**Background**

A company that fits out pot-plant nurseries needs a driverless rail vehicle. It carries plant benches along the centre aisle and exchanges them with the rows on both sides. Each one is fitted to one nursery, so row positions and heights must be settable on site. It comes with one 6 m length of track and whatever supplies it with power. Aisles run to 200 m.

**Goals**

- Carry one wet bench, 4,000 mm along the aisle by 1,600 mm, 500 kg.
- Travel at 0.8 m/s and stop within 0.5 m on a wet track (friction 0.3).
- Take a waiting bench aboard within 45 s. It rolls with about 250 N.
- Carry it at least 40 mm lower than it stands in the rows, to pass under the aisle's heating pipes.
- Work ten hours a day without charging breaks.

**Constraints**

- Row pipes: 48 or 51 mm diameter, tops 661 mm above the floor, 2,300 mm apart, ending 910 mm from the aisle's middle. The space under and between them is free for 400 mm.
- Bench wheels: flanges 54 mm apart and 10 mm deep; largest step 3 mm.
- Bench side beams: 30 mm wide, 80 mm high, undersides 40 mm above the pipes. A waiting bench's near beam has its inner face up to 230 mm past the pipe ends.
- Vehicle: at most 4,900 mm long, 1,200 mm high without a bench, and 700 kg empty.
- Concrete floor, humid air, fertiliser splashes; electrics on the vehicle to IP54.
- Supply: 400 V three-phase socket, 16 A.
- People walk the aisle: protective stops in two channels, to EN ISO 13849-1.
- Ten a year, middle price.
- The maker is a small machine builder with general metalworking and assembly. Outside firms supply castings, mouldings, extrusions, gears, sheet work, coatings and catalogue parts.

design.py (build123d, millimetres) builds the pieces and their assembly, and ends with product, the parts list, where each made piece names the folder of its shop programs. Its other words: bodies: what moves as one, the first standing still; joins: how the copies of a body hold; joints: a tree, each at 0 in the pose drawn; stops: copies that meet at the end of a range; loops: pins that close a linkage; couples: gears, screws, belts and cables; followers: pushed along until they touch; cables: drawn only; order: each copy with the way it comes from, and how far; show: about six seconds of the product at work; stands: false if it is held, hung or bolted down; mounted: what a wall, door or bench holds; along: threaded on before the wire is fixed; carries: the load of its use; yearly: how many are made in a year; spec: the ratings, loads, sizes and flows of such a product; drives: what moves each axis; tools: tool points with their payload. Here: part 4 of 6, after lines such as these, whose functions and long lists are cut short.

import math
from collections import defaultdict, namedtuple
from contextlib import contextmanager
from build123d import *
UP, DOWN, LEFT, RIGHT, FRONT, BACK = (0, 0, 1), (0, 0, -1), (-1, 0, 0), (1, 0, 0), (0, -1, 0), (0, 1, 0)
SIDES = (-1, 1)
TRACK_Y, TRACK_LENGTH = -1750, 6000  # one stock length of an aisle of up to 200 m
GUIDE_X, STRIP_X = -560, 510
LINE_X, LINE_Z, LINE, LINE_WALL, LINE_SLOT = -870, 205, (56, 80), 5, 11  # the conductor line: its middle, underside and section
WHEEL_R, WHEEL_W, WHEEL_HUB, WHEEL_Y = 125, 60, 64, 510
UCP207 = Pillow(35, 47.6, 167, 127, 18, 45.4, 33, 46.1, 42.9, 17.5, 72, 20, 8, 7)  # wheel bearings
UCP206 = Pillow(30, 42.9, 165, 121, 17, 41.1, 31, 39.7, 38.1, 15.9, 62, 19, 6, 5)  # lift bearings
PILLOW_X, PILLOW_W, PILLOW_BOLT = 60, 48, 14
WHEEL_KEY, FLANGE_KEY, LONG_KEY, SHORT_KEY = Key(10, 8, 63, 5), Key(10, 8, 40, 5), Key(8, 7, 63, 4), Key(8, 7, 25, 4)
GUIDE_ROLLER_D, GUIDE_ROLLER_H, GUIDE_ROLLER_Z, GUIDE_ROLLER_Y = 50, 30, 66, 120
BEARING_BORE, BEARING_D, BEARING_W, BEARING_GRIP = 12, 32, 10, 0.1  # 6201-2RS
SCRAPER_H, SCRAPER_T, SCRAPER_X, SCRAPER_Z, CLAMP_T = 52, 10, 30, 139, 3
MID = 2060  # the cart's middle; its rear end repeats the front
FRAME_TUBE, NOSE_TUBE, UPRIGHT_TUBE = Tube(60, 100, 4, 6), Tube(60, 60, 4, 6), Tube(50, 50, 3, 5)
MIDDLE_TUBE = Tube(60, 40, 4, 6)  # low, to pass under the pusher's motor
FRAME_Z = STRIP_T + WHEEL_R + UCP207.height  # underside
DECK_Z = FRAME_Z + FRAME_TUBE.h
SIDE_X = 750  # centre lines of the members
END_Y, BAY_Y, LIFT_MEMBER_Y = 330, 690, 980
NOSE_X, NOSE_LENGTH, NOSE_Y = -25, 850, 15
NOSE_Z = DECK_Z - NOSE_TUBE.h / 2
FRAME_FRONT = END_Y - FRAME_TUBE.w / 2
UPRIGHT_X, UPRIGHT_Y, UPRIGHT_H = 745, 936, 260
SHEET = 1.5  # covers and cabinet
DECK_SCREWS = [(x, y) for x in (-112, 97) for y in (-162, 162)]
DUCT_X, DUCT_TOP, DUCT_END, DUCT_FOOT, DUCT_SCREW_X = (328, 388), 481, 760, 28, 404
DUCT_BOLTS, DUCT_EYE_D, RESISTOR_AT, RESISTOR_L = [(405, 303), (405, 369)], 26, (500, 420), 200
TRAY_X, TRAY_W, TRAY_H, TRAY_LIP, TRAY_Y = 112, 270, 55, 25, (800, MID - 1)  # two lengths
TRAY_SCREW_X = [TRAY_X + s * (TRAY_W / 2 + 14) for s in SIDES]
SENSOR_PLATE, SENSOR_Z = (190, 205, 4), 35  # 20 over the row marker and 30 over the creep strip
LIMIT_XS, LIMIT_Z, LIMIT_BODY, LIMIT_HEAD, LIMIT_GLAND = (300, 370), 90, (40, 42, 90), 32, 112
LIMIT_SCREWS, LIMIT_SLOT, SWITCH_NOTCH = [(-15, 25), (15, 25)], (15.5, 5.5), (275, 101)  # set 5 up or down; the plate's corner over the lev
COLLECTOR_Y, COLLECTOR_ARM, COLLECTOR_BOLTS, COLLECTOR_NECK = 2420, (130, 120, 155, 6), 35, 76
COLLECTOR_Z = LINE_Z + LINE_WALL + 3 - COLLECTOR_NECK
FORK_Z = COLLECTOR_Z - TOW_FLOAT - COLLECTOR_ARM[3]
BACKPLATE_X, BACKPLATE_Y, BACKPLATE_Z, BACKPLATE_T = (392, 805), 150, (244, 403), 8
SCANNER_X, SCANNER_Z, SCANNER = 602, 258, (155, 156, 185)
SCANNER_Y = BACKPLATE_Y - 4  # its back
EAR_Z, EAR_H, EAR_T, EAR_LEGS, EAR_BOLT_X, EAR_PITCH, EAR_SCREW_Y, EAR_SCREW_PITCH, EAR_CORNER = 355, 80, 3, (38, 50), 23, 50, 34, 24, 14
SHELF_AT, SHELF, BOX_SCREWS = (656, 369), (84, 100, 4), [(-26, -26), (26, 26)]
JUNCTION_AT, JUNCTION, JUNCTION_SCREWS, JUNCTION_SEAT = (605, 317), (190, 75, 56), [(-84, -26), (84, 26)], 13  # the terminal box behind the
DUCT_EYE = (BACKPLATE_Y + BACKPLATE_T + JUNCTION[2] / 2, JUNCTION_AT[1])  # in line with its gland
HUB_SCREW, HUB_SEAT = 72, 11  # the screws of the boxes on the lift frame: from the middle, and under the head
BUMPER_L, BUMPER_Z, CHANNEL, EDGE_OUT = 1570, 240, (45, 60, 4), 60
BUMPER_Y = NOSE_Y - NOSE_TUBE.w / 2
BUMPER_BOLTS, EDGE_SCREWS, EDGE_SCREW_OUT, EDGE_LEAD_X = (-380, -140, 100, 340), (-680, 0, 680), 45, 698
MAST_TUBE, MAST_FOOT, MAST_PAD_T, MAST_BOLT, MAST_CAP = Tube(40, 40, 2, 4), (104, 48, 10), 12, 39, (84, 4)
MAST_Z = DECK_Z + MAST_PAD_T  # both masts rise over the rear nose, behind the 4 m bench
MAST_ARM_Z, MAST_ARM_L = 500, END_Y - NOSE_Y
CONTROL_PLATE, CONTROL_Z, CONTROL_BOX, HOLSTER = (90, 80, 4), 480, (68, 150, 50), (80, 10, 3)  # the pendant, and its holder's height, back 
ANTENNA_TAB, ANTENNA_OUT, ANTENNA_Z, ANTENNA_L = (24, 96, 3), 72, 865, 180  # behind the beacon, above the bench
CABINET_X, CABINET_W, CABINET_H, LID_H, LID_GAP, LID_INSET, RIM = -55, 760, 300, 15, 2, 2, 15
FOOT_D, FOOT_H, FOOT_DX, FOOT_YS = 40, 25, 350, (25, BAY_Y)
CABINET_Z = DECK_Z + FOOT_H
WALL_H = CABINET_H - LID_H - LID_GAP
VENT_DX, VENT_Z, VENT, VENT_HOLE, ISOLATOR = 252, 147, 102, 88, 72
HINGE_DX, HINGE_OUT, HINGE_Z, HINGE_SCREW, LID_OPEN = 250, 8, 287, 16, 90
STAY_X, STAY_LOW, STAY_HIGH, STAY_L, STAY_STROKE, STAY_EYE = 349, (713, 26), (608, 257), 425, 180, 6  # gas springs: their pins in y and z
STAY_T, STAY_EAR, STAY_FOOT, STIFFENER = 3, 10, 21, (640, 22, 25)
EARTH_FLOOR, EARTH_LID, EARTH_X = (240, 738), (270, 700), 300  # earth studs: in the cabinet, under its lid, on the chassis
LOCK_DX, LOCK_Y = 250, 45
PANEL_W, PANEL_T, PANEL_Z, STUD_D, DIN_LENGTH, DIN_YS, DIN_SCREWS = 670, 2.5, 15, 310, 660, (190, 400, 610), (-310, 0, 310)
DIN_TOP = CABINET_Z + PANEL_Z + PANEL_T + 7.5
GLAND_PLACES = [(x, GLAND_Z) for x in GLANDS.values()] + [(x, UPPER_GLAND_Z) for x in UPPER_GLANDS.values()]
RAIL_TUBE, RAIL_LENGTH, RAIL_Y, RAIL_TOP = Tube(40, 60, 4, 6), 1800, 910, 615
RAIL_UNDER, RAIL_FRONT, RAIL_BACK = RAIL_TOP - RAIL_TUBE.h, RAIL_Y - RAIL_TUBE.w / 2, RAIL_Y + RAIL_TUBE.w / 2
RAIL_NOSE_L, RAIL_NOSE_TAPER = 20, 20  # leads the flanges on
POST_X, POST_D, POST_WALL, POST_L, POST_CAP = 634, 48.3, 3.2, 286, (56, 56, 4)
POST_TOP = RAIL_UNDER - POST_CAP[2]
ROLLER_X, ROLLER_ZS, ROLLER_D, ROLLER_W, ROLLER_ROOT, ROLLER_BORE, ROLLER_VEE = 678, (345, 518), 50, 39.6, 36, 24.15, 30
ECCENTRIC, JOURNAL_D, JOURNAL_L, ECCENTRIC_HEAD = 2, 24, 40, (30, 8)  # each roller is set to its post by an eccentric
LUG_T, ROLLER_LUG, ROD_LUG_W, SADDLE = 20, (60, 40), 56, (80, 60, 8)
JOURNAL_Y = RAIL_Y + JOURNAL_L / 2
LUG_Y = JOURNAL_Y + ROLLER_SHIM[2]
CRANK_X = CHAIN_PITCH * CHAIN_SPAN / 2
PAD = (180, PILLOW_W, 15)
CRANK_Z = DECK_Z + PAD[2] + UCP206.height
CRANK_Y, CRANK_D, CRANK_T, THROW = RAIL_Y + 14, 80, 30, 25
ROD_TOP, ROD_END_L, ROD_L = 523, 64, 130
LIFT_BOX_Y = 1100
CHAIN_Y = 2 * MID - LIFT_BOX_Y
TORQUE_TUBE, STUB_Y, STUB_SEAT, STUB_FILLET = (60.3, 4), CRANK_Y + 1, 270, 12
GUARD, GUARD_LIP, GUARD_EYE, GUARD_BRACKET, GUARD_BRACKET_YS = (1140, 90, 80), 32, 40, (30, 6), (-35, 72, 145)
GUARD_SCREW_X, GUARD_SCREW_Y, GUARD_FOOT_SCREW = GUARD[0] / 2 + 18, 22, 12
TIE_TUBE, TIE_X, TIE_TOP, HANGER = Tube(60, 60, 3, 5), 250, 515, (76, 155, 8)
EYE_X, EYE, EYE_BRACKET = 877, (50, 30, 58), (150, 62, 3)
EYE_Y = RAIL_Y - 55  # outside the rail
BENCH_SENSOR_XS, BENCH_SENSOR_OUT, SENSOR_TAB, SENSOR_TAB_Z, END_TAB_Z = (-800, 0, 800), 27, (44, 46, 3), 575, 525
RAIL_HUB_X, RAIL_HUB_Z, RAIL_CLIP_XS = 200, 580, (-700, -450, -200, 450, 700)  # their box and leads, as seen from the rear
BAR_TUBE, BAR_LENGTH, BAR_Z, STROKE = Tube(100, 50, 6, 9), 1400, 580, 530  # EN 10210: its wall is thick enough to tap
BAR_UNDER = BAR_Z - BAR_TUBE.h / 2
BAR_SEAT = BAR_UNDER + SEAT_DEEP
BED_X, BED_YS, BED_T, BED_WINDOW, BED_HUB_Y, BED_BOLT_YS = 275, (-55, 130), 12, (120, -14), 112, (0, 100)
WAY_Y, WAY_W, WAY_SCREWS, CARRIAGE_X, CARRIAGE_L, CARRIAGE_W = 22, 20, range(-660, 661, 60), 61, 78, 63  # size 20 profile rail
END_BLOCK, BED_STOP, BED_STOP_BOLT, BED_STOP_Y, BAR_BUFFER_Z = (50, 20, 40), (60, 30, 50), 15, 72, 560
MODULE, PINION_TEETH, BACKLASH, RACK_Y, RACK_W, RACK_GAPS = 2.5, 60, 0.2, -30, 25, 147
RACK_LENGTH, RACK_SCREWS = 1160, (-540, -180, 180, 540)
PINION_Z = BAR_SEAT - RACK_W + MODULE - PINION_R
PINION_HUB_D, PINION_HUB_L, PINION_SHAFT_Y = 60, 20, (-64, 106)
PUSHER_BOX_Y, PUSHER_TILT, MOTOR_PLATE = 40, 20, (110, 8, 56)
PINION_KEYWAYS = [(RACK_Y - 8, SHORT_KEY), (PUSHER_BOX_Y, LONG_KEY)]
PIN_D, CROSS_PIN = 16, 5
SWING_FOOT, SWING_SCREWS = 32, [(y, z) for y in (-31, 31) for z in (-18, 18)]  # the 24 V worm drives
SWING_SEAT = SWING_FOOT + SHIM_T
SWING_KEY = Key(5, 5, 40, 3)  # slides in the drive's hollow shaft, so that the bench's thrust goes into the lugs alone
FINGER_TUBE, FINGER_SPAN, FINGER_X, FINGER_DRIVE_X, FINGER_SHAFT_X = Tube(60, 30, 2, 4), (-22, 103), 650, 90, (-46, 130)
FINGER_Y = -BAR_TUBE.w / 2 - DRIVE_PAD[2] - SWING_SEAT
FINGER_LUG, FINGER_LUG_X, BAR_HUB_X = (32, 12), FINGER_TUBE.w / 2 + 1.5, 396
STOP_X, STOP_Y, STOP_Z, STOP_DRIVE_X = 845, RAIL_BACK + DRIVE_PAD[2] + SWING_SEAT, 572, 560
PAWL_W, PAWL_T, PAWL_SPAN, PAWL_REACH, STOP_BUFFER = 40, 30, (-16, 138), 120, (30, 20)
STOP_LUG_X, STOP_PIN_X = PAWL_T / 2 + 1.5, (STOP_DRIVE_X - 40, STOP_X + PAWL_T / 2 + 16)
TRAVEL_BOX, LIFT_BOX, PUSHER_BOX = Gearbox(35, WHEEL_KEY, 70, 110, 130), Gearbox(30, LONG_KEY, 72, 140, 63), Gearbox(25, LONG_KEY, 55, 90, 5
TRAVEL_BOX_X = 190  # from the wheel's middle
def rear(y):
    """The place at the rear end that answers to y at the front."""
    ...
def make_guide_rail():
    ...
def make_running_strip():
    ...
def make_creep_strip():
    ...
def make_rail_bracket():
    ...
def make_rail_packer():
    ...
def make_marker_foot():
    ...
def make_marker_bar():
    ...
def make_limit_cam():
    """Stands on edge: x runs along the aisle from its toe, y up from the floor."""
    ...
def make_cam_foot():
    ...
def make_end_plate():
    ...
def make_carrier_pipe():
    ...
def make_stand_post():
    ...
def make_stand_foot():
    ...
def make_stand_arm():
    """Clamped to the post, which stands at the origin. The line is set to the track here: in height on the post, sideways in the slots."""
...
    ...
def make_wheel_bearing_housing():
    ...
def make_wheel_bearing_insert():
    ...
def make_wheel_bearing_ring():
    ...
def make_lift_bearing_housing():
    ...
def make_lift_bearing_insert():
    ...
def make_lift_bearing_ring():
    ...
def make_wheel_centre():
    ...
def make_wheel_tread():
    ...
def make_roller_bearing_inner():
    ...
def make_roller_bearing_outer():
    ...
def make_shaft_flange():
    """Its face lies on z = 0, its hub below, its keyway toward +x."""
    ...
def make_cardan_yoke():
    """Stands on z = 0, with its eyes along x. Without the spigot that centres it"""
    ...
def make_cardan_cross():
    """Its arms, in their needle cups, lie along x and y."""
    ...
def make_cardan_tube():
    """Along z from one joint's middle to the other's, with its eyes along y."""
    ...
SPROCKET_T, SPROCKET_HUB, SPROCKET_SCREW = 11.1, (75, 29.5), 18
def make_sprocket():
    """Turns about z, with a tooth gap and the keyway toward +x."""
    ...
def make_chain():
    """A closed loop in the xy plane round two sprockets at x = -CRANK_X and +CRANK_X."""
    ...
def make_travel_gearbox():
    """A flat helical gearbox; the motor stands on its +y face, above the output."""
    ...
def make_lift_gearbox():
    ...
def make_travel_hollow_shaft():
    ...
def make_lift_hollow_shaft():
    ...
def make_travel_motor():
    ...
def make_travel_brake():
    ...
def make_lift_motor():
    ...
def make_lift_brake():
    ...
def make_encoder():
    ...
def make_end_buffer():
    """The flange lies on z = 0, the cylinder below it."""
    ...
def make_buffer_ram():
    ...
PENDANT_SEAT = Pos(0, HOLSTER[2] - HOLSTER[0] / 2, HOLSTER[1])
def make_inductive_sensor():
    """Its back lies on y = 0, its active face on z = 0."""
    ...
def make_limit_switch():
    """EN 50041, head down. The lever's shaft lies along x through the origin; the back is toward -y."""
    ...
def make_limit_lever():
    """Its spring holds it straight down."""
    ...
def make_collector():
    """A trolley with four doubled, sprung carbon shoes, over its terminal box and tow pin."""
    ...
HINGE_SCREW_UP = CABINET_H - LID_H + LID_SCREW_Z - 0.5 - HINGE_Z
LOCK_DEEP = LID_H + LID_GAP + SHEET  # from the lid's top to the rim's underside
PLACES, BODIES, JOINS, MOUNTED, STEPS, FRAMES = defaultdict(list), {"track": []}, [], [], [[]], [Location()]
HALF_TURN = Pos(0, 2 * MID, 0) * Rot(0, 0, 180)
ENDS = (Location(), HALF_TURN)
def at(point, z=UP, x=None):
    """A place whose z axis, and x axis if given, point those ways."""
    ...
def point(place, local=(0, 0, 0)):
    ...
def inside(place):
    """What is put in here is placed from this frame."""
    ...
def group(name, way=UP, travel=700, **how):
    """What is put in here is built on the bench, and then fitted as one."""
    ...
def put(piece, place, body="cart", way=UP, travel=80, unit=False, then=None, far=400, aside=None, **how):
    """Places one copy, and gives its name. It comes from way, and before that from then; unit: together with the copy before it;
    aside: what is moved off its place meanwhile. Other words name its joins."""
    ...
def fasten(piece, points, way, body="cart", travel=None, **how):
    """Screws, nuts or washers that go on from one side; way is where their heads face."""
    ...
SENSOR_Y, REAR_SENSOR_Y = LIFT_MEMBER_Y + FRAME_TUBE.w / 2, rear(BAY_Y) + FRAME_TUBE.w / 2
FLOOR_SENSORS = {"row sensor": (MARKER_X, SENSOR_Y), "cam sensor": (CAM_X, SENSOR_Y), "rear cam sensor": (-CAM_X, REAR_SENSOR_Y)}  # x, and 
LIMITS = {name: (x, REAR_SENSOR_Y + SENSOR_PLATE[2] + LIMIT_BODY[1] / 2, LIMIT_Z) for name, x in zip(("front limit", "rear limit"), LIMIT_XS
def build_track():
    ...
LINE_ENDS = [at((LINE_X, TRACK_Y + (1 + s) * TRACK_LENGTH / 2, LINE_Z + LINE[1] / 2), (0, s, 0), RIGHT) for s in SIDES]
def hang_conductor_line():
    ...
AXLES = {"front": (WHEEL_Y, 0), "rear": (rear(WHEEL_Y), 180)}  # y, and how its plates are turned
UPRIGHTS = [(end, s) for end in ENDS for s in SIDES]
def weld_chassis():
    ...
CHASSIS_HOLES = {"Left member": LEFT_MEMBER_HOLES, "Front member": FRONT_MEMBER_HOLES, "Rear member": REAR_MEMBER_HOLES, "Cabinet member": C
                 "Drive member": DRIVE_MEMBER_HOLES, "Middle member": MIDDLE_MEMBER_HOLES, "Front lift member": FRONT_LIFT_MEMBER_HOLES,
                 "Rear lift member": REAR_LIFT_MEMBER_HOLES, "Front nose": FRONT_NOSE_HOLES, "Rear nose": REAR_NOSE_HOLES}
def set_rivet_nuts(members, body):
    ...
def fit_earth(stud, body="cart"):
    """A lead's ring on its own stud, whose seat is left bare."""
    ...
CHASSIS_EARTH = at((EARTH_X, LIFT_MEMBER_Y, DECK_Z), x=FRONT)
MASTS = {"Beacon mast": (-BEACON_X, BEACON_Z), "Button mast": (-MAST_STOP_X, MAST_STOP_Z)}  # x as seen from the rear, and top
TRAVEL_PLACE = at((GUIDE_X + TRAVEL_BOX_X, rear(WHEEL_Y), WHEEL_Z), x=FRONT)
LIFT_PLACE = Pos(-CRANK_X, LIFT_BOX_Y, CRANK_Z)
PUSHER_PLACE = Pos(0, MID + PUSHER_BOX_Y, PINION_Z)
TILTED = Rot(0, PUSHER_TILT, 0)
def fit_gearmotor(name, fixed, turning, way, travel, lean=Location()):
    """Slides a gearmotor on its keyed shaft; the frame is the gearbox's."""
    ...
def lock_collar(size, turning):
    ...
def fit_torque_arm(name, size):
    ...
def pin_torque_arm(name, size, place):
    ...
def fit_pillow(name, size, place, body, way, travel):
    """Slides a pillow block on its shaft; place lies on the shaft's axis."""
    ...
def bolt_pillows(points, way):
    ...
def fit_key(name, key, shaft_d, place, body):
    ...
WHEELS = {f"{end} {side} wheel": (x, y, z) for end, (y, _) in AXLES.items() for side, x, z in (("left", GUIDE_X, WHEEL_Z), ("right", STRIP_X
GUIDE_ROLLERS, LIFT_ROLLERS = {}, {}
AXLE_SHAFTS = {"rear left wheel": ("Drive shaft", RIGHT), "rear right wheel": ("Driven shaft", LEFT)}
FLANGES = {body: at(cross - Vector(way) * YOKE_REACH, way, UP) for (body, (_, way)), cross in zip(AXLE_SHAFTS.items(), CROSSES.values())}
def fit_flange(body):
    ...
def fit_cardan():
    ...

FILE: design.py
def fit_running_gear():
    for y, turn in AXLES.values():
        with inside(Pos(GUIDE_X, y, 0) * Rot(0, 0, turn)):
            back = FRAME_FRONT - WHEEL_Y + SCRAPER_T
            put("Scraper", at((0, back, SCRAPER_MID), FRONT, RIGHT), way=DOWN)
            put("Scraper clamp", at((0, back + CLAMP_T, SCRAPER_Z), FRONT, RIGHT), way=DOWN)
            fasten("Cap screw M6x20", [(s * SCRAPER_X, back + CLAMP_T, SCRAPER_Z) for s in SIDES], BACK)
            for s in SIDES:
                body = f"guide roller {len(GUIDE_ROLLERS) + 1}"
                with inside(Pos(s * GUIDE_ROLLER_X, GUIDE_ROLLER_Y, GUIDE_ROLLER_Z)):
                    GUIDE_ROLLERS[body] = point(FRAMES[-1])
                    seat = Pos(0, 0, ROLLER_SEAT - BEARING_W)
                    put("Roller spacer", Pos(0, 0, ROLLER_SEAT), way=DOWN)
                    with group(body, DOWN, 60):
                        roller = put("Guide roller", Location(), body)
                        put("Roller bearing outer", seat, body, DOWN, 30, press=roller)
                        put("Roller bearing inner", seat, unit=True)
                    fasten("Bolt M12x120", [point(seat)], DOWN)
                    fasten("Washer M12", [(0, 0, FRAME_Z - GUIDE_ROLLER_Z)], UP)
                    fasten("Nylon nut M12", [(0, 0, FRAME_Z - GUIDE_ROLLER_Z + WASHER[12][2])], UP)
    for body, centre in WHEELS.items():
        way, (shaft, along) = UP if "left" in body else DOWN, AXLE_SHAFTS.get(body, ("Wheel shaft", RIGHT))
        with group(body, way, 400):
            with inside(Pos(centre)):
                put(shaft, at((0, 0, 0), x=along), body)
                fit_key("Wheel", WHEEL_KEY, UCP207.bore, Location(), body)
                put("Wheel centre", at((0, 0, 0), RIGHT, UP), body, LEFT, 200)
                put("Wheel tread", at((0, 0, 0), RIGHT, UP), body, unit=True)
                for s in SIDES:
                    put("Wheel spacer", at((s * WHEEL_HUB / 2, 0, 0), (s, 0, 0)), body, (s, 0, 0), 300)
                    fit_pillow("Wheel", UCP207, at((s * PILLOW_X, 0, 0), way, (0, s * way[2], 0)), body, (s, 0, 0), 300)
            if shaft == "Drive shaft":
                fit_key("Wheel", WHEEL_KEY, UCP207.bore, Pos(centre) * Pos(TRAVEL_BOX_X, 0, 0), body)
                with inside(TRAVEL_PLACE):
                    with group("travel gearmotor", BACK, 220):
                        fit_gearmotor("Travel", "cart", body, UP, 80)
                        fit_torque_arm("Travel", TRAVEL_BOX)
                    lock_collar(TRAVEL_BOX, body)
            if body in FLANGES:
                fit_flange(body)
        bolt_pillows([Vector(centre) + Vector(x, y, way[2] * (UCP207.foot - UCP207.height)) for x, y in PILLOW_BOLTS], way)
    pin_torque_arm("Travel", TRAVEL_BOX, TRAVEL_PLACE)
    fit_cardan()


def fit_underside():
    for x, y in FLOOR_SENSORS.values():
        put("Inductive sensor", Pos(x, y, SENSOR_Z), way=DOWN)
    fasten("Cap screw M4x12", [(x, y + SENSOR_PLATE[2], SENSOR_Z + z) for x, y in FLOOR_SENSORS.values() for z in SENSOR_SCREW_ZS], BACK)
    for body, shaft in LIMITS.items():
        put("Limit switch", Pos(shaft), way=DOWN, travel=180)
        put("Limit lever", Pos(shaft), body, unit=True)
        for piece, out in (("Washer M5", 0), ("Cap screw M5x12", WASHER[5][2])):
            fasten(piece, [(shaft[0] + x, REAR_SENSOR_Y - out, LIMIT_Z + z) for x, z in LIMIT_SCREWS], FRONT)
    for end in ENDS:
        with inside(Pos(TRAY_X, 0, FRAME_Z) * end):
            put("Cable tray", Location(), way=DOWN, travel=200)
            fasten("Button screw M5x12", [(x - TRAY_X, y, -SHEET) for x in TRAY_SCREW_X for y in TRAY_SCREW_Y], DOWN)


def fit_collector():
    t, face = COLLECTOR_ARM[3], -SIDE_X - FRAME_TUBE.w / 2
    put("Collector", Pos(LINE_X, COLLECTOR_Y, COLLECTOR_Z), "collector", BACK, TRACK_Y + TRACK_LENGTH - COLLECTOR_Y + 100)
    put("Line cap", LINE_ENDS[1], "track", BACK, 35, press="Conductor line-1")
    put("Collector arm", Pos(face, COLLECTOR_Y, FORK_Z), way=DOWN, travel=100)
    fasten("Bolt M8x20", [(face - t, COLLECTOR_Y + s * COLLECTOR_BOLTS, FRAME_Z + FRAME_TUBE.h / 2 + COLLECTOR_BOLT_UP) for s in SIDES], LEFT)


def bolt_in_slots(points, way, body="cart"):
    fasten("Washer M8", points, way, body)
    fasten("Bolt M8x20", [Vector(p) + Vector(way) * WASHER[8][2] for p in points], way, body)


CRANKS = {-1: "left crank", 1: "right crank"}
RODS = {f"{end} {side} rod": (s, y, way) for end, y, way in (("front", RAIL_Y, -1), ("rear", rear(RAIL_Y), 1)) for side, s in (("left", -1), ("right", 1))}


def fit_lift_shafts():
    for s in SIDES:
        with inside(Pos(s * GUARD_SCREW_X, CHAIN_Y, DECK_Z)):
            put("Guard bracket", Location())
            fasten("Cap screw M5x20", [(0, y, GUARD_BRACKET[1]) for y in GUARD_FOOT_YS], UP)
    put("Chain guard", at((0, CHAIN_Y, CRANK_Z), DOWN, RIGHT), travel=300)
    for s, body in CRANKS.items():
        x = s * CRANK_X
        with group(body):
            with group(body + " shaft"):
                tube = put("Torque tube", at((x, MID, CRANK_Z), x=BACK), body)
                for end, side in zip(ENDS, (x, -x)):
                    with inside(end):
                        put("Lift stub", at((side, STUB_Y, CRANK_Z), x=BACK), body, FRONT, weld=tube)  # in a jig that lines the keyways up
            fit_key("Long", LONG_KEY, UCP206.bore, at((x, CHAIN_Y, CRANK_Z), x=BACK), body)
            put("Sprocket", at((x, CHAIN_Y, CRANK_Z), BACK, UP), body, BACK, 220)
            put("Set screw M8x12", at((x + UCP206.bore / 2 + 12, CHAIN_Y + SPROCKET_SCREW, CRANK_Z), RIGHT), body, RIGHT, 30)
            if s < 0:
                fit_key("Long", LONG_KEY, UCP206.bore, at((x, LIFT_BOX_Y, CRANK_Z), x=BACK), body)
                with inside(LIFT_PLACE):
                    fit_gearmotor("Lift", "cart", body, FRONT, 320)
                    lock_collar(LIFT_BOX, body)
                    fit_torque_arm("Lift", LIFT_BOX)
            for end, side in zip(ENDS, (x, -x)):
                with inside(end * Pos(side, 0, CRANK_Z)):
                    fit_pillow("Lift", UCP206, at((0, LIFT_MEMBER_Y, 0), x=LEFT), body, FRONT, 100)
                    fit_key("Short", SHORT_KEY, UCP206.bore, at((0, CRANK_Y + 17, 0), x=BACK), body)
                    put("Crank", at((0, CRANK_Y + CRANK_T, 0), FRONT, UP), body, FRONT, 40)
                    put("Set screw M8x12", at((-UCP206.bore / 2 - 12, CRANK_Y + CRANK_T / 2, 0), LEFT), body, LEFT, 35)
        bolt_pillows([(x + t * UCP206.bolts / 2, y, DECK_Z + PAD[2] + UCP206.foot) for t in SIDES for y in (LIFT_MEMBER_Y, rear(LIFT_MEMBER_Y))], UP)
    pin_torque_arm("Lift", LIFT_BOX, LIFT_PLACE)
    put("Chain", at((0, CHAIN_Y, CRANK_Z), BACK, RIGHT), in_place="opened")
    put("Chain guard", Pos(0, CHAIN_Y, CRANK_Z), travel=300)
    fasten("Button screw M5x12", [(x, CHAIN_Y + y, CRANK_Z + SHEET) for x, y in GUARD_SCREWS], UP)


RAIL_Z = RAIL_TOP - RAIL_TUBE.h / 2
RAIL_TABS = [Pos(x, RAIL_FRONT - SENSOR_TAB[1] / 2, SENSOR_TAB_Z) for x in BENCH_SENSOR_XS]  # these as seen from the rear
END_TABS = [at((s * (EYE_X + SENSOR_TAB[1] / 2), RAIL_BACK + BENCH_SENSOR_OUT, END_TAB_Z), x=(0, s, 0)) for s in SIDES]


def weld_lift_frame():
    place, spots = Pos(0, RAIL_Y, RAIL_Z), [at((s * TIE_X, RAIL_BACK + HANGER[2], HANGER_Z), FRONT, RIGHT) for s in SIDES]
    rails = [put("Front rail", place, "lift")]
    hangers = [put("Tie hanger", spot, "lift", BACK, weld=rails) for spot in spots]
    ties = [put("Tie", at((s * TIE_X, MID, TIE_Z), x=BACK), "lift", BACK, weld=hanger) for s, hanger in zip(SIDES, hangers)]
    with inside(HALF_TURN):
        hangers = [put("Tie hanger", spot, "lift", FRONT, weld=tie) for spot, tie in zip(spots, ties[::-1])]
        rails.append(put("Rear rail", place, "lift", FRONT, weld=hangers))
        for tab in RAIL_TABS:
            put("Sensor tab", tab, "lift", FRONT, weld=rails[1])
    for end, rail in zip(ENDS, rails):
        with inside(end):
            for s in SIDES:
                put("Rail nose", at((s * (RAIL_LENGTH - RAIL_NOSE_L) / 2, RAIL_Y, RAIL_Z), x=(0, -s, 0)), "lift", (s, 0, 0), weld=rail)  # ground flush
                cap = put("Post cap", Pos(s * POST_X, RAIL_Y, POST_TOP), "lift", DOWN, weld=rail)
                put("Post", Pos(s * POST_X, RAIL_Y, POST_TOP - POST_L), "lift", DOWN, weld=cap)
                saddle = put("Saddle", Pos(s * CRANK_X, RAIL_FRONT + SADDLE[1] / 2, RAIL_UNDER - SADDLE[2]), "lift", DOWN, weld=rail)
                put("Rod lug", at((s * CRANK_X, CRANK_Y + LUG_T, ROD_TOP), FRONT, RIGHT), "lift", DOWN, weld=saddle)
                bracket = put("Eye bracket", at((s * EYE_X - EYE_BRACKET[2] * (s > 0), RAIL_Y, RAIL_UNDER - EYE_BRACKET[1] / 2), RIGHT, BACK), "lift", DOWN, weld=rail)
                if end is HALF_TURN:
                    put("Sensor tab", END_TABS[s > 0], "lift", (s, 0, 0), weld=bracket)
                put("Stop plate", at((s * STOP_DRIVE_X, RAIL_BACK, STOP_Z), BACK, RIGHT), "lift", BACK, weld=rail)
                for t in SIDES:
                    put("Stop lug", at((s * STOP_X + t * STOP_LUG_X + FINGER_LUG[1] * (t > 0), STOP_Y, STOP_Z), LEFT, UP), "lift", BACK, weld=rail)


STOPS = dict(zip(("front left stop", "front right stop", "rear right stop", "rear left stop"), UPRIGHTS))
STOP_DRIVES = {s: at((s * STOP_DRIVE_X, STOP_Y, STOP_Z), x=BACK) for s in SIDES}
# each finger's x, the way it points, and the side on which its drive stands
FINGERS = {"left finger": (-FINGER_X, FRONT, 1), "middle finger": (0, UP, 1), "right finger": (FINGER_X, FRONT, -1)}
FINGER_DRIVES = {name: at((x + side * FINGER_DRIVE_X, MID + FINGER_Y, BAR_Z), x=FRONT) for name, (x, _, side) in FINGERS.items()}
BAR_FRONT = MID - BAR_TUBE.w / 2
BAR_BUFFERS = {}
BAR_HUB = at((BAR_HUB_X, BAR_FRONT, BAR_Z), FRONT, LEFT)
BED_HUB = Pos(0, MID + BED_HUB_Y, TIE_TOP + BED_T)
RAIL_HUB = at((RAIL_HUB_X, RAIL_FRONT, RAIL_HUB_Z), FRONT, LEFT)


def fit_swing_drive(place, fixed, turning, way, spin=0):
    with inside(place):
        put("Drive shim", at((-SWING_SEAT, 0, 0), RIGHT, BACK), fixed, travel=60)
        put("Swing drive", Location(), fixed, way, 100)
        put("Swing output", Rot(0, spin, 0), turning, unit=True)
        fasten("Cap screw M5x12", [(6 - SWING_FOOT, y, z) for y, z in SWING_SCREWS], RIGHT, fixed, 200)


def fit_swing_shaft(piece, place, keyways, body, way, travel):
    """Goes in key and all from the drive's side, through its hollow shaft."""
    with inside(place), group(body + " shaft", way, travel):
        shaft = put(piece, Location(), body)
        fit_key("Swing", SWING_KEY, PIN_D, Pos(keyways[0][0], 0, 0), body)
    return shaft


def fit_stops():
    for k, (body, (end, s)) in enumerate(STOPS.items()):
        with inside(end):
            for t, lug_number in zip(SIDES, (2 * k + 1, 2 * k + 2)):
                place = at((s * STOP_X + t * STOP_LUG_X, STOP_Y, STOP_Z), (-t, 0, 0))
                put("Flanged bush", place, "lift", (-t, 0, 0), 12, then=UP, far=40, press=f"Stop lug-{lug_number}")
            with group(body, travel=100):
                pawl = put("Stop pawl", at((s * STOP_X, STOP_Y, STOP_Z), (0, 0, -s), BACK), body)
                put("Stop buffer", at((s * (STOP_X - PAWL_T / 2), STOP_Y + PAWL_REACH, STOP_Z), (-s, 0, 0)), body, (-s, 0, 0), 30)
            fit_swing_drive(STOP_DRIVES[s], "lift", body, RIGHT)
            pin = fit_swing_shaft("Stop pin", at((0, STOP_Y, STOP_Z), x=(s, 0, 0)), STOP_KEYWAYS, body, LEFT, 360)
            put("Spring pin", Pos(s * STOP_X, STOP_Y, STOP_Z), body, travel=40, press=[pin, pawl])


def fit_bench_sensors():
    with inside(HALF_TURN):
        for tab in RAIL_TABS + END_TABS:
            with inside(tab * Pos(*SENSOR_TAB_HOLE)):
                put("Bench sensor", Location(), "lift", DOWN, 40)
                fasten("Sensor nut", [(0, 0, SENSOR_TAB[2])], UP, "lift", 30)
        fit_hub("Distribution box", RAIL_HUB, "lift", "Cap screw M5x20")
        for x in RAIL_CLIP_XS:
            put("Triple clip", at((x, RAIL_FRONT, RAIL_HUB_Z), FRONT, RIGHT), "lift", FRONT)
        fasten("Button screw M5x12", [(x, RAIL_FRONT - 2, RAIL_HUB_Z) for x in RAIL_CLIP_XS], FRONT, "lift")


def fit_finger(body, lugs):
    x, along, side = FINGERS[body]
    axis, pin_way = Vector(x, MID + FINGER_Y, BAR_Z), FRONT if along == UP else UP
    for s, seat in zip(SIDES, lugs):
        put("Flanged bush", at(axis + Vector(s * FINGER_LUG_X, 0, 0), (-s, 0, 0)), "pusher", (-s, 0, 0), 15, press=seat)
    with group(body, travel=150):
        place = at(axis - Vector(along) * FINGER_AXIS, pin_way, along)
        tube = put("Finger", place, body)
        for s in SIDES:
            out = Vector(along) * s
            put("Finger plug", at(point(place, (s * FINGER_LENGTH / 2, 0, 0)), out, RIGHT), body, out, 20, press=tube)
    fit_swing_drive(FINGER_DRIVES[body], "pusher", body, RIGHT, 90 * (along == UP))
    shaft = fit_swing_shaft("Finger shaft", at(axis, pin_way, (side, 0, 0)), FINGER_KEYWAYS, body, RIGHT, 190)
    put("Spring pin", at(axis, pin_way), body, pin_way, 40, press=[shaft, tube])


def build_pusher_bar():
    lugs = defaultdict(list)
    with group("welded bar"):
        bar = put("Pusher bar", Pos(0, MID, BAR_Z), "pusher")
        for name, (x, _, side) in FINGERS.items():
            for s in SIDES:
                lugs[name].append(put("Finger lug", at((x + s * FINGER_LUG_X, MID + FINGER_Y, BAR_Z), (s, 0, 0), (0, 0, s)), "pusher", FRONT, weld=bar))
            put("Drive pad", at((x + side * FINGER_DRIVE_X, BAR_FRONT, BAR_Z), FRONT, RIGHT), "pusher", FRONT, weld=bar)
        for s in SIDES:
            put("End block", at((s * (END_BLOCK_X + END_BLOCK[1] / 2), MID + BAR_TUBE.w / 2, BAR_BUFFER_Z + END_BLOCK_RISE), BACK, UP), "pusher", BACK, weld=bar)
    with inside(Pos(0, MID, 0)):
        seat = at((0, WAY_Y, BAR_SEAT), DOWN, RIGHT)
        put("Profile rail", seat, "pusher", DOWN)
        apart = {put("Carriage", seat * Pos(s * CARRIAGE_X, 0, 0), "lift", unit=True): [s * 90, 0, 0] for s in SIDES}
        covered = [s * WAY_SCREWS.step for s in SIDES]
        fasten("Cap screw M5x16", [(x, WAY_Y, BAR_SEAT - 9) for x in WAY_SCREWS if x not in covered], DOWN, "pusher")
        fasten("Cap screw M5x16", [(x, WAY_Y, BAR_SEAT - 9) for x in covered], DOWN, "pusher", aside=apart)
        for s in SIDES:
            BAR_BUFFERS[s] = put("Stop buffer", at((s * END_BLOCK_X, BED_STOP_Y, BAR_BUFFER_Z), (-s, 0, 0)), "pusher", (-s, 0, 0), 30)
            put("Bar plug", at((s * BAR_LENGTH / 2, 0, BAR_Z), (s, 0, 0), BACK), "pusher", (s, 0, 0), 20, press=bar)
        put("Rack", Pos(0, RACK_Y, BAR_SEAT - RACK_W / 2), "pusher", DOWN)
        fasten("Cap screw M6x16", [(x, RACK_Y, BAR_UNDER + BAR_TUBE.wall) for x in RACK_SCREWS], UP, "pusher", 70)
        fasten("Hole plug", [(x, RACK_Y, BAR_UNDER + BAR_TUBE.h) for x in RACK_SCREWS], UP, "pusher", press=bar)
    for name in FINGERS:
        fit_finger(name, lugs[name])
    fit_hub("Power box", BAR_HUB, "pusher")
    for x in CLIP_XS:
        put("Cable clip", at((x, BAR_FRONT, BAR_Z + CLIP_Z), FRONT, RIGHT), "pusher", FRONT)
    fasten("Button screw M5x8", [(x, BAR_FRONT - 2, BAR_Z + CLIP_Z) for x in CLIP_XS], FRONT, "pusher")


def fit_pusher():
    with group("pusher bed", travel=200):
        bed = put("Pusher bed", Pos(0, MID, TIE_TOP), "lift")
        put("Motor plate", at((0, MID + PUSHER_BOX_Y + PUSHER_BOX.width / 2 + MOTOR_PLATE[1], PINION_Z), FRONT, RIGHT), "lift", DOWN, weld=bed)
    fasten("Bolt M8x25", [(x, MID + y, TIE_TOP + BED_T) for x, y in BED_BOLTS], UP, "lift")
    put("Bed stop", Pos(0, MID + BED_STOP_Y, TIE_TOP + BED_T), "lift")
    fasten("Bolt M8x60", [(x, MID + y, TIE_TOP + BED_T + BED_STOP[2]) for x, y in BED_STOP_BOLTS], UP, "lift")
    with group("pusher bar", travel=200):
        build_pusher_bar()
    with inside(Pos(0, MID, 0)):
        fasten("Cap screw M6x20", [(x, y, TIE_TOP) for x, y in BED_SCREWS], DOWN, "lift")
        with group("pusher drive", path=[[0, -32, 0], [0, 0, -300]]):
            put("Pinion shaft", at((0, 0, PINION_Z), x=BACK), "pinion")
            for name, (y, key) in zip(("Short", "Long"), PINION_KEYWAYS):
                fit_key(name, key, PUSHER_BOX.bore, at((0, y, PINION_Z), x=BACK), "pinion")
            put("Pinion", at((0, RACK_Y + RACK_W / 2, PINION_Z), FRONT, UP), "pinion", FRONT)
            put("Set screw M8x12", at((-PUSHER_BOX.bore / 2 - 12, RACK_Y - (RACK_W + PINION_HUB_L) / 2, PINION_Z), LEFT), "pinion", LEFT, 30)
            with inside(Pos(0, -MID, 0) * PUSHER_PLACE):
                fit_gearmotor("Pusher", "lift", "pinion", BACK, 150, TILTED)
                lock_collar(PUSHER_BOX, "pinion")
        bolt_in_slots([(x, PUSHER_BOX_Y + PUSHER_BOX.width / 2 + MOTOR_PLATE[1], PINION_Z + z) for x, z in PUSHER_BOLTS], BACK, "lift")


def fit_hub(box, place, body, screw="Cap screw M5x16"):
    with inside(place):
        put(box, Location(), body, travel=120, then=BACK)
        fasten(screw, [(s * HUB_SCREW, 0, HUB_SEAT) for s in SIDES], UP, body, 140, then=BACK)


def fit_lift_frame():
    with group("lift"):
        with group("lift frame"):
            weld_lift_frame()
        set_rivet_nuts({"Tie": TIE_HOLES, "Rear rail": REAR_RAIL_HOLES}, "lift")
        for k, (end, s) in enumerate(UPRIGHTS, 1):
            with inside(end):
                put("Post plug", at((s * POST_X, RAIL_Y, POST_TOP - POST_L), DOWN), "lift", DOWN, 20, press=f"Post-{k}")
        fit_stops()
        fit_pusher()
        fit_hub("Power box", BED_HUB, "lift")
        for end, s in UPRIGHTS:
            with inside(end * at((s * EYE_X, EYE_Y, RAIL_UNDER), x=(s, 0, 0))):
                put("Photocell", Location(), "lift", RIGHT)
                fasten("Cap screw M4x12", [(-EYE_BRACKET[2], 0, z) for z in EYE_SCREW_ZS], LEFT, "lift")
        fit_bench_sensors()
    for body, (s, y, out) in RODS.items():
        x, way, low = s * CRANK_X, (0, out, 0), CRANK_Z - THROW
        eyes = ((low, DOWN, CRANKS[s]), (ROD_TOP, UP, "lift"))
        for z, _, owner in eyes:
            fasten("Washer M16", [(x, y - out * 14, z)], way, owner)
        with group(body, way, 60):
            put("Tie rod", Pos(x, y, (low + ROD_TOP + ROD_L) / 2), body)
            for z, outward, owner in eyes:
                put("Thin nut M16", at((x, y, z - outward[2] * (ROD_END_L + 8)), outward), body, outward, 40)
                put("Rod end body", at((x, y, z), outward, RIGHT), body, outward, 40)
                put("Rod end ball", Pos(x, y, z), owner, unit=True)
        for z, _, owner in eyes:
            fasten("Shoulder screw 16x25", [(x, y - out * 14, z)], way, owner, 70, then=UP)
    for end, s in UPRIGHTS:
        with inside(end):
            for z in ROLLER_ZS:
                body = f"lift roller {len(LIFT_ROLLERS) + 1}"
                LIFT_ROLLERS[body] = point(end, (s * ROLLER_X, RAIL_Y, z))
                put("Roller shim", at((s * ROLLER_X, LUG_Y, z + ECCENTRIC), FRONT), way=FRONT)
                put("Plain roller" if end is HALF_TURN else "Lift roller", at((s * ROLLER_X, RAIL_Y, z), BACK), body, (s, 0, 0), 10, then=FRONT)
                put("Eccentric", at((s * ROLLER_X, JOURNAL_Y, z), FRONT, RIGHT), way=FRONT, travel=60)
                fasten("Bolt M12x70", [(s * ROLLER_X, JOURNAL_Y - ECCENTRIC_L, z + ECCENTRIC)], FRONT)


CABINET = Pos(CABINET_X, 0, CABINET_Z)
LOCKS = {-1: "left lock", 1: "right lock"}
STAYS = {-1: "left stay", 1: "right stay"}
STAY_FACE, STAY_WAY = STAY_X + STAY_PIN_L - STAY_EYE / 2, (Vector(0, *STAY_HIGH) - Vector(0, *STAY_LOW)).normalized()
FLOOR_EARTH, LID_EARTH = Pos(*EARTH_FLOOR, SHEET), at((*EARTH_LID, CABINET_H - SHEET), DOWN, LEFT)
RELAYS = range(1, len(STOPS) + len(FINGERS) + 1)
# what stands on each rail: device, x of its middle, and what it is for
SWITCHGEAR = [
    [("Cabinet heater", -345, "heater"), ("Safety relay", -285, "edges"), ("Power supply", -225, "supply 24"), ("Breaker", -150, "main"), ("Contactor", -90, "contactor 1"),
     ("Contactor", -35, "contactor 2"), ("Breaker", 35, "travel breaker"), ("Breaker", 100, "pusher breaker"), ("Breaker", 165, "lift breaker"), ("Safety controller", 236, "safety")],
    [("Fuse block", -340, "fuses"), ("Inverter", -250, "lift"), ("Controller", -116, "controller"), ("Inverter", 18, "travel"), ("Inverter", 98, "pusher"),
     ("Speed monitor", 186, "speed"), ("Radio", 245, "radio")],
    [("Terminal strip", -320, "left terminals"), *[("Reversing relay", 30 * k - 240, f"relay {k}") for k in RELAYS], ("Double terminal strip", 132, "right terminals")]]

def fit_cabinet():
    for x in FOOT_XS:
        for y in FOOT_YS:
            put("Rubber mount", Pos(x, y, DECK_Z))
    studs = [(x, CABINET_W / 2 + y) for x, y in STUDS]
    with inside(CABINET):
        with group("cabinet"):
            shell = put("Cabinet shell", Location())
            for s in SIDES:
                put("Stay bracket", at((s * STAY_FACE, STAY_LOW[0], SHEET), x=(s, 0, 0)), travel=320, weld=shell)
            for s in SIDES:
                put("Cabinet side", at((s * CABINET_W / 2, CABINET_W / 2, 0), x=(-s, 0, 0)), way=(s, 0, 0), weld=shell)  # TIG, ground flush
            for x, y in studs:
                put("Weld stud", Pos(x, y, SHEET), weld=shell)
            put("Weld stud", FLOOR_EARTH, then=FRONT, far=200, weld=shell)
            for s in SIDES:
                for t in SIDES:
                    put("Clinch nut", at((s * HINGE_DX + t * HINGE_SCREW, CABINET_W - SHEET, HINGE_Z - 28), FRONT), way=FRONT, travel=10, press=shell)
            for s in SIDES:
                place = at((s * VENT_DX, 0, VENT_Z), FRONT, RIGHT)
                put("Vent", place, way=FRONT, snap=shell)
                put("Vent filter", place, unit=True)
            put("Cabinet fan", place, unit=True)
            spots = [(x - CABINET_X, z - CABINET_Z) for x, z in GLAND_PLACES]
            fasten("Gland", [(x, CABINET_W, z) for x, z in spots], BACK)
            fasten("Gland nut", [(x, CABINET_W - SHEET, z) for x, z in spots], FRONT)
        fasten("Nylon nut M8", [(s * FOOT_DX, y, SHEET) for s in SIDES for y in FOOT_YS], UP)
        fit_earth(FLOOR_EARTH)
        with group("panel", travel=400):
            panel = put("Mounting panel", Pos(0, CABINET_W / 2, PANEL_Z))
            fasten("Clinch nut", [(x, CABINET_W / 2 + y, PANEL_Z) for x, y in DIN_NUTS], DOWN, press=panel)
            for y, row in zip(DIN_YS, SWITCHGEAR):
                rail = put("DIN rail", Pos(0, y, DIN_TOP - CABINET_Z))
                fasten("Button screw M5x8", [(x, y, PANEL_Z + PANEL_T + 1) for x in DIN_SCREWS], UP)
                for name, x, _ in row:
                    put(name, Pos(x - CABINET_X, y, DIN_TOP - CABINET_Z), snap=rail)
        fasten("Nylon nut M8", [(x, y, PANEL_Z + PANEL_T) for x, y in studs], UP)
        place = at((0, 0, VENT_Z), FRONT, RIGHT)
        put("Isolator plate", place, way=FRONT)
        put("Isolator knob", place, "isolator", unit=True)
        put("Isolator switch", place, way=BACK, travel=30, then=UP)


def pin_stay(s, where, body, **how):
    put("Stay pin", at((s * STAY_FACE, *where), (-s, 0, 0)), body, (-s, 0, 0), 20, then=UP, far=60, **how)
    put("Nylon nut M5", at((s * (STAY_FACE + STAY_T), *where), (s, 0, 0)), body, (s, 0, 0), 8, then=FRONT, far=40, **how)


def fit_lid():
    with inside(CABINET):
        for s, name in STAYS.items():
            put("Gas spring rod", at((s * STAY_X, *STAY_LOW), RIGHT, STAY_WAY), name, travel=300)
            put("Gas spring tube", at((s * STAY_X, *STAY_HIGH), RIGHT, STAY_WAY), name + " tube", unit=True)
            pin_stay(s, STAY_LOW, "cart")
        with group("lid", path=[[0, 10, 0], [0, 0, 200]]):
            with group("welded lid"):
                lid = put("Lid", Pos(0, CABINET_W / 2, CABINET_H - LID_H), "lid")
                for s in SIDES:
                    put("Lid stiffener", at((s * STAY_FACE, CABINET_W / 2, CABINET_H - SHEET), x=(s, 0, 0)), "lid", DOWN, weld=lid)  # spot welded
                put("Weld stud", LID_EARTH, "lid", DOWN, weld=lid)
            fit_earth(LID_EARTH, "lid")
            leaves = []
            for s in SIDES:
                with inside(Pos(s * HINGE_DX, CABINET_W + HINGE_OUT, HINGE_Z)):
                    put("Lid hinge leaf", Location(), "lid", BACK)
                    leaves.append(put("Fixed hinge leaf", Location(), unit=True))
                    fasten("Button screw M4x8", [(t * 6, -HINGE_OUT - LID_INSET - SHEET, HINGE_SCREW_UP) for t in SIDES], FRONT, "lid")
            put("Lid seal", Pos(0, CABINET_W / 2, WALL_H), "lid", DOWN, glue=lid)
            for s, body in LOCKS.items():
                with inside(Pos(s * LOCK_DX, LOCK_Y, CABINET_H)):
                    put("Lock barrel", Location(), "lid")
                    put("Lock plug", Location(), body, unit=True)
                    fasten("Lock nut", [(0, 0, -SHEET)], DOWN, "lid", 30)
                    put("Lock tongue", Location(), body, DOWN)
                    fasten("Button screw M5x10", [(0, 0, -LOCK_DEEP - 3)], DOWN, body)
        raised = {copy: [0, 10, 300] for copy in leaves + [c for body in ("lid", *LOCKS.values()) for c in BODIES[body]]}
        for s in SIDES:
            pin_stay(s, STAY_HIGH, "lid", aside=raised)
        fasten("Button screw M5x10", [(s * HINGE_DX + t * HINGE_SCREW, CABINET_W + 4, HINGE_Z - 28) for s in SIDES for t in SIDES], BACK)


JUNCTION_PLACE = at((JUNCTION_AT[0], BACKPLATE_Y + BACKPLATE_T, JUNCTION_AT[1]), BACK, LEFT)
BUTTON_PLACE = at((SHELF_AT[0], BACKPLATE_Y + BACKPLATE_T + SHELF[1] / 2 + 10, SHELF_AT[1]), x=LEFT)
CONTROL_PLACE = at(((MAST_TUBE.w + CONTROL_PLATE[0]) / 2, 2 * CONTROL_PLATE[2], CONTROL_Z), FRONT, RIGHT)  # these two from their masts
ANTENNA_PLACE = Pos(-(MAST_TUBE.w + ANTENNA_TAB[0]) / 2, -ANTENNA_OUT, ANTENNA_Z)
NOSE_TIE = (NOSE_X + NOSE_LENGTH / 2, 228)  # grips the pendant's cord on the nose arm


def fit_box(parts, place, plate, travel=None):
    with inside(place):
        for k, part in enumerate(parts):
            put(part, Location(), unit=k > 0)
        fasten("Cap screw M4x12", [(x, y, -plate) for x, y in BOX_SCREWS], DOWN, travel=travel)


def fit_mast(name, tubes, bracket, place, box):
    """The frame lies on the floor under the mast's top. tubes: from the foot up, each with its place and those of its cable ties."""
    top, foot = MASTS[name][1], tubes[0][1].position.Y
    with group(name.lower()):
        welded = [put("Mast foot", Pos(0, foot, MAST_Z))]
        for piece, spot, _ in tubes:
            welded.append(put(piece, spot, weld=welded[-1]))
        put("Mast cap", at((0, 0, top - MAST_CAP[1]), x=BACK), weld=welded[-1])
        put(bracket, place, way=FRONT, weld=welded[-1])
    fasten("Bolt M8x20", [(s * MAST_BOLT, foot, MAST_BASE) for s in SIDES], UP, travel=100, then=FRONT, far=100)
    fit_box(box, at((0, 0, top), x=BACK), MAST_CAP[1])
    for tube, (_, _, ties) in zip(welded[1:], tubes):
        for tie in ties:
            put("Mast cable tie", tie, in_place="tied", tie=tube)


def fit_masts():
    with inside(HALF_TURN * Pos(MASTS["Beacon mast"][0], NOSE_Y, 0)):
        tubes = [("Mast leg", at((0, MAST_ARM_L, MAST_BASE + MAST_LEG_L / 2), LEFT, UP), [at((0, MAST_ARM_L, 420), x=LEFT)]),
                 ("Mast arm", at((0, MAST_ARM_L / 2, MAST_ARM_Z), LEFT, FRONT), [at((0, y, MAST_ARM_Z), BACK, LEFT) for y in (80, 235)]),
                 ("Beacon mast", at((0, 0, MAST_ARM_Z + BEACON_MAST_L / 2), LEFT, UP), [at((0, 0, z), x=LEFT) for z in (570, 720)])]
        fit_mast("Beacon mast", tubes, "Antenna tab", ANTENNA_PLACE * Pos(0, 0, -ANTENNA_TAB[2]), ("Beacon base", "Beacon dome"))
        put("Antenna", ANTENNA_PLACE, travel=40)
        fasten("Antenna nut", [point(ANTENNA_PLACE, (0, 0, -ANTENNA_TAB[2]))], DOWN, travel=30)
    # What the button's mast and the pendant's cord hide from the scanner lies behind the contact edge
    with inside(HALF_TURN * Pos(MASTS["Button mast"][0], NOSE_Y, 0)):
        tubes = [("Button mast", at((0, 0, MAST_BASE + BUTTON_MAST_L / 2), BACK, UP), [at((0, 0, z), x=FRONT) for z in (420, 720, 830)])]
        fit_mast("Button mast", tubes, "Control plate", CONTROL_PLACE * Pos(0, 0, -CONTROL_PLATE[2]), ("Button box", "Stop button"))
        fit_box(("Pendant holder",), CONTROL_PLACE, CONTROL_PLATE[2], 120)
        with inside(CONTROL_PLACE * PENDANT_SEAT):
            put("Control box", Location(), way=BACK, travel=120, then=UP, rests="Pendant holder-1")
            for piece in ("Reset button", "Jog switch", "Mode switch", "Enabling switch"):
                put(piece, Location(), unit=True)
            put("Pendant stop", at((0, CONTROL_BOX[1], CONTROL_BOX[2] / 2), BACK), unit=True)
    put("Nose cable tie", HALF_TURN * at((*NOSE_TIE, NOSE_Z), BACK, UP), in_place="tied", tie="Nose arm-4")


def fit_ends():
    for end in ENDS:
        with inside(end):
            with inside(at((0, BUMPER_Y, BUMPER_Z), FRONT, RIGHT)):
                put("Bumper channel", Location())
                fasten("Bolt M8x20", [(x, 0, CHANNEL[2]) for x in BUMPER_BOLTS], UP, travel=80)
                with group(f"contact edge {ENDS.index(end) + 1}", travel=80):
                    put("Contact edge", Location())
                    fasten("Edge sleeve", [(x, CHANNEL[2] - CHANNEL[0] / 2, EDGE_SCREW_OUT) for x in EDGE_SCREWS], BACK, travel=45)
                fasten("Button screw M6x55", [(x, CHANNEL[0] / 2, EDGE_SCREW_OUT) for x in EDGE_SCREWS], BACK)
                fasten("Nylon nut M6", [(x, -CHANNEL[0] / 2, EDGE_SCREW_OUT) for x in EDGE_SCREWS], FRONT)
            with group(f"scanner {ENDS.index(end) + 1}", travel=300):
                for k, piece in enumerate(("Scanner", "Scanner window", "Scanner display", "Scanner plug hood")):
                    put(piece, Pos(SCANNER_X, SCANNER_Y, SCANNER_Z), unit=k > 0)
                for s in SIDES:
                    x = SCANNER_X + s * SCANNER[0] / 2
                    put("Scanner ear", at((x, BACKPLATE_Y, EAR_Z), (0, 0, s), (s, 0, 0)), way=(s, 0, 0))
                    fasten("Bolt M8x16", [(x + s * EAR_T, BACKPLATE_Y - EAR_SCREW_Y, EAR_Z + t * EAR_SCREW_PITCH / 2) for t in SIDES], (s, 0, 0))
            for piece, out in (("Washer M8", 0), ("Bolt M8x12", WASHER[8][2])):
                fasten(piece, [(x, BACKPLATE_Y - EAR_T - out, z) for x, z in EAR_BOLTS], FRONT)
            fit_box(("Button box", "Stop button"), BUTTON_PLACE, SHELF[2])
            with inside(JUNCTION_PLACE):
                put("Junction box", Location(), travel=SHELF[1] + 2, then=BACK, far=180)
                fasten("Cap screw M5x20", [(x, y, JUNCTION_SEAT) for x, y in JUNCTION_SCREWS], UP, travel=SHELF[1] + 10, then=BACK, far=180)


def fit_covers():
    for name, (y, _) in AXLES.items():
        with inside(Pos(GUIDE_X, y, DECK_Z)):
            with group(name + " wheel cover", travel=150):
                deck = put("Wheel deck", Location())
                put("Wheel hood", Pos(0, 0, SHEET), weld=deck)  # spot welded
            fasten("Button screw M5x12", [(x, dy, SHEET) for x, dy in DECK_SCREWS], UP)
    with group("side duct", travel=250):
        put("Side duct", Location())
        put("Grommet", at((DUCT_X[1] - SHEET / 2, *DUCT_EYE), RIGHT), way=RIGHT, travel=20)
        put("Brake resistor", Pos(DUCT_X[1] - SHEET, *RESISTOR_AT), way=LEFT)
        fasten("Button screw M4x8", [(DUCT_X[1], RESISTOR_AT[0] + s * (RESISTOR_L / 2 - 20), RESISTOR_AT[1]) for s in SIDES], RIGHT)
    fasten("Button screw M5x12", [(DUCT_SCREW_X, y, DECK_Z + SHEET) for y in (END_Y, BAY_Y)], UP)
    fasten("Bolt M8x20", [(x, BACKPLATE_Y, z) for x, z in DUCT_BOLTS], FRONT)
    fasten("Nylon nut M8", [(x, BACKPLATE_Y + BACKPLATE_T + SHEET, z) for x, z in DUCT_BOLTS], BACK)


def build_cart():
    """Every screw that has no nylon nut is set with threadlocker."""
    with group("chassis", travel=400):
        with group("chassis frame"):
            weld_chassis()
        set_rivet_nuts(CHASSIS_HOLES, "cart")
        fit_earth(CHASSIS_EARTH)
        for k, (end, s) in enumerate(UPRIGHTS, 1):
            put("Upright plug", end * Pos(s * UPRIGHT_X, UPRIGHT_Y, DECK_Z + UPRIGHT_H), press=f"Upright-{k}")
        fit_running_gear()
        fit_underside()
    fit_collector()
    fit_lift_shafts()
    fit_covers()
    fit_lift_frame()
    fit_cabinet()
    fit_ends()
    fit_masts()
    for x in (-650, -200):
        put("Supply cable tie", at((x, MID, FRAME_Z + MIDDLE_TUBE.h / 2), RIGHT, BACK), in_place="tied", tie="Middle member-1")
    for k, s in enumerate(SIDES, 1):
        for z in (312, 426):
            put("Cable tie", at((s * UPRIGHT_X, UPRIGHT_Y, z), x=(s, 0, 0)), in_place="tied", tie=f"Upright-{k}")
        for y in (1450, 1800, 2500, 2850):
            put("Frame cable tie", at((s * TIE_X, y, TIE_Z), BACK, (s, 0, 0)), "lift", in_place="tied", tie=f"Tie-{k}")
    fit_lid()


build_track()
hang_conductor_line()
build_cart()


def copies(piece, shape):
    return [place * shape for place in PLACES[piece]]


if __name__ == "__main__":
    assembly = Compound(children=[
        *copies("Guide rail", make_guide_rail()),  # Guide rail
        *copies("Rail bracket", make_rail_bracket()),  # Rail bracket
        *copies("Rail packer", make_rail_packer()),  # Rail packer
        *copies("End plate", make_end_plate()),  # End plate
        *copies("End buffer", make_end_buffer()),  # End buffer
        *copies("Buffer ram", make_buffer_ram()),  # Buffer ram
        *copies("Floor anchor", make_floor_anchor()),  # Floor anchor
        *copies("Running strip", make_running_strip()),  # Running strip
        *copies("Creep strip", make_creep_strip()),  # Creep strip
        *copies("Marker foot", make_marker_foot()),  # Marker foot
        *copies("Marker bar", make_marker_bar()),  # Marker bar
        *copies("Floor pin", make_floor_pin()),  # Floor pin
        *copies("Cam foot", make_cam_foot()),  # Cam foot
        *copies("Limit cam", make_limit_cam()),  # Limit cam
        *copies("Stand foot", make_stand_foot()),  # Stand foot
        *copies("Stand post", make_stand_post()),  # Stand post
        *copies("Stand arm", make_stand_arm()),  # Stand arm
        *copies("Post bolt", make_post_bolt()),  # Post bolt
        *copies("Post plug", make_post_plug()),  # Post plug
        *copies("Carrier pipe", make_carrier_pipe()),  # Carrier pipe
        *copies("Line hanger", make_line_hanger()),  # Line hanger
        *copies("U bolt", make_u_bolt()),  # U bolt
        *copies("Nylon nut M8", nylon_nut(8)),  # Nylon nut M8
        *copies("Conductor line", make_conductor_line()),  # Conductor line
        *copies("Line feed", make_line_feed()),  # Line feed
        *copies("Mains plug", make_mains_plug()),  # Mains plug
        *copies("Pipe plug", make_pipe_plug()),  # Pipe plug
        *copies("Left member", make_left_member()),  # Left member
        *copies("Cabinet member", make_cabinet_member()),  # Cabinet member
        *copies("Front lift member", make_front_lift_member()),  # Front lift member
        *copies("Rear lift member", make_rear_lift_member()),  # Rear lift member
        *copies("Drive member", make_drive_member()),  # Drive member
        *copies("Middle member", make_middle_member()),  # Middle member
        *copies("Right member", make_right_member()),  # Right member
        *copies("Front member", make_front_member()),  # Front member
        *copies("Nose arm", make_nose_arm()),  # Nose arm
        *copies("Front nose", make_front_nose()),  # Front nose
        *copies("Gusset", make_gusset()),  # Gusset
        *copies("Backplate", make_backplate()),  # Backplate
        *copies("Button shelf", make_button_shelf()),  # Button shelf
        *copies("Pillow pad", make_pillow_pad()),  # Pillow pad
        *copies("Upright", make_upright()),  # Upright
        *copies("Roller lug", make_roller_lug()),  # Roller lug
        *copies("Strip plate", make_strip_plate()),  # Strip plate
        *copies("Guide plate", make_guide_plate()),  # Guide plate
        *copies("Scraper holder", make_scraper_holder()),  # Scraper holder
        *copies("Rear member", make_rear_member()),  # Rear member
        *copies("Rear nose", make_rear_nose()),  # Rear nose
        *copies("Sensor plate", make_sensor_plate()),  # Sensor plate
        *copies("Switch plate", make_switch_plate()),  # Switch plate
        *copies("Weld stud", make_weld_stud()),  # Weld stud
        *copies("Mast pad", make_mast_pad()),  # Mast pad
        *copies("Arm lug", make_arm_lug()),  # Arm lug
        *copies("Rivet nut M8", rivet_nut(8)),  # Rivet nut M8
        *copies("Rivet nut M5", rivet_nut(5)),  # Rivet nut M5
        *copies("Ring terminal", make_ring_terminal()),  # Ring terminal
        *copies("Upright plug", make_upright_plug()),  # Upright plug
        *copies("Scraper", make_scraper()),  # Scraper
        *copies("Scraper clamp", make_scraper_clamp()),  # Scraper clamp
        *copies("Cap screw M6x20", cap_screw(6, 20)),  # Cap screw M6x20
        *copies("Roller spacer", make_roller_spacer()),  # Roller spacer
        *copies("Guide roller", make_guide_roller()),  # Guide roller
        *copies("Roller bearing outer", make_roller_bearing_outer()),  # Roller bearing outer
        *copies("Roller bearing inner", make_roller_bearing_inner()),  # Roller bearing inner
        *copies("Bolt M12x120", hex_bolt(12, 120)),  # Bolt M12x120
        *copies("Washer M12", washer(12)),  # Washer M12
        *copies("Nylon nut M12", nylon_nut(12)),  # Nylon nut M12
        *copies("Wheel shaft", make_wheel_shaft()),  # Wheel shaft
        *copies("Wheel key", make_wheel_key()),  # Wheel key
        *copies("Wheel centre", make_wheel_centre()),  # Wheel centre
        *copies("Wheel tread", make_wheel_tread()),  # Wheel tread
        *copies("Wheel spacer", make_wheel_spacer()),  # Wheel spacer
        *copies("Wheel bearing housing", make_wheel_bearing_housing()),  # Wheel bearing housing
        *copies("Wheel bearing insert", make_wheel_bearing_insert()),  # Wheel bearing insert
        *copies("Wheel bearing ring", make_wheel_bearing_ring()),  # Wheel bearing ring
        *copies("Set screw M8x8", set_screw(8, 8)),  # Set screw M8x8
        *copies("Washer M14", washer(14)),  # Washer M14
        *copies("Bolt M14x35", hex_bolt(14, 35)),  # Bolt M14x35
        *copies("Drive shaft", make_drive_shaft()),  # Drive shaft
        *copies("Travel gearbox", make_travel_gearbox()),  # Travel gearbox
        *copies("Travel motor", make_travel_motor()),  # Travel motor
        *copies("Travel brake", make_travel_brake()),  # Travel brake
        *copies("Travel encoder", make_encoder()),  # Travel encoder
        *copies("Travel hollow shaft", make_travel_hollow_shaft()),  # Travel hollow shaft
        *copies("Travel torque arm", make_travel_torque_arm()),  # Travel torque arm
        *copies("Arm bush", make_arm_bush()),  # Arm bush
        *copies("Bolt M8x20", hex_bolt(8, 20)),  # Bolt M8x20
        *copies("Set screw M8x12", set_screw(8, 12)),  # Set screw M8x12
        *copies("Bolt M12x65", hex_bolt(12, 65)),  # Bolt M12x65
        *copies("Flange key", make_flange_key()),  # Flange key
        *copies("Shaft flange", make_shaft_flange()),  # Shaft flange
        *copies("Driven shaft", make_driven_shaft()),  # Driven shaft
        *copies("Cardan tube", make_cardan_tube()),  # Cardan tube
        *copies("Cardan cross", make_cardan_cross()),  # Cardan cross
        *copies("Cardan yoke", make_cardan_yoke()),  # Cardan yoke
        *copies("Inductive sensor", make_inductive_sensor()),  # Inductive sensor
        *copies("Limit switch", make_limit_switch()),  # Limit switch
        *copies("Limit lever", make_limit_lever()),  # Limit lever
        *copies("Washer M5", washer(5)),  # Washer M5
        *copies("Cap screw M4x12", cap_screw(4, 12)),  # Cap screw M4x12
        *copies("Cable tray", make_cable_tray()),  # Cable tray
        *copies("Button screw M5x12", button_screw(5, 12)),  # Button screw M5x12
        *copies("Collector", make_collector()),  # Collector
        *copies("Line cap", make_line_cap()),  # Line cap
        *copies("Collector arm", make_collector_arm()),  # Collector arm
        *copies("Washer M8", washer(8)),  # Washer M8
        *copies("Torque tube", make_torque_tube()),  # Torque tube
        *copies("Lift stub", make_lift_stub()),  # Lift stub
        *copies("Long key", make_long_key()),  # Long key
        *copies("Sprocket", make_sprocket()),  # Sprocket
        *copies("Lift gearbox", make_lift_gearbox()),  # Lift gearbox
        *copies("Lift motor", make_lift_motor()),  # Lift motor
        *copies("Lift brake", make_lift_brake()),  # Lift brake
        *copies("Lift encoder", make_encoder()),  # Lift encoder
        *copies("Lift hollow shaft", make_lift_hollow_shaft()),  # Lift hollow shaft
        *copies("Lift torque arm", make_lift_torque_arm()),  # Lift torque arm
        *copies("Lift bearing housing", make_lift_bearing_housing()),  # Lift bearing housing
        *copies("Lift bearing insert", make_lift_bearing_insert()),  # Lift bearing insert
        *copies("Lift bearing ring", make_lift_bearing_ring()),  # Lift bearing ring
        *copies("Set screw M6x6", set_screw(6, 6)),  # Set screw M6x6
        *copies("Short key", make_short_key()),  # Short key
        *copies("Crank", make_crank()),  # Crank
        *copies("Chain", make_chain()),  # Chain
        *copies("Chain guard", make_chain_guard()),  # Chain guard
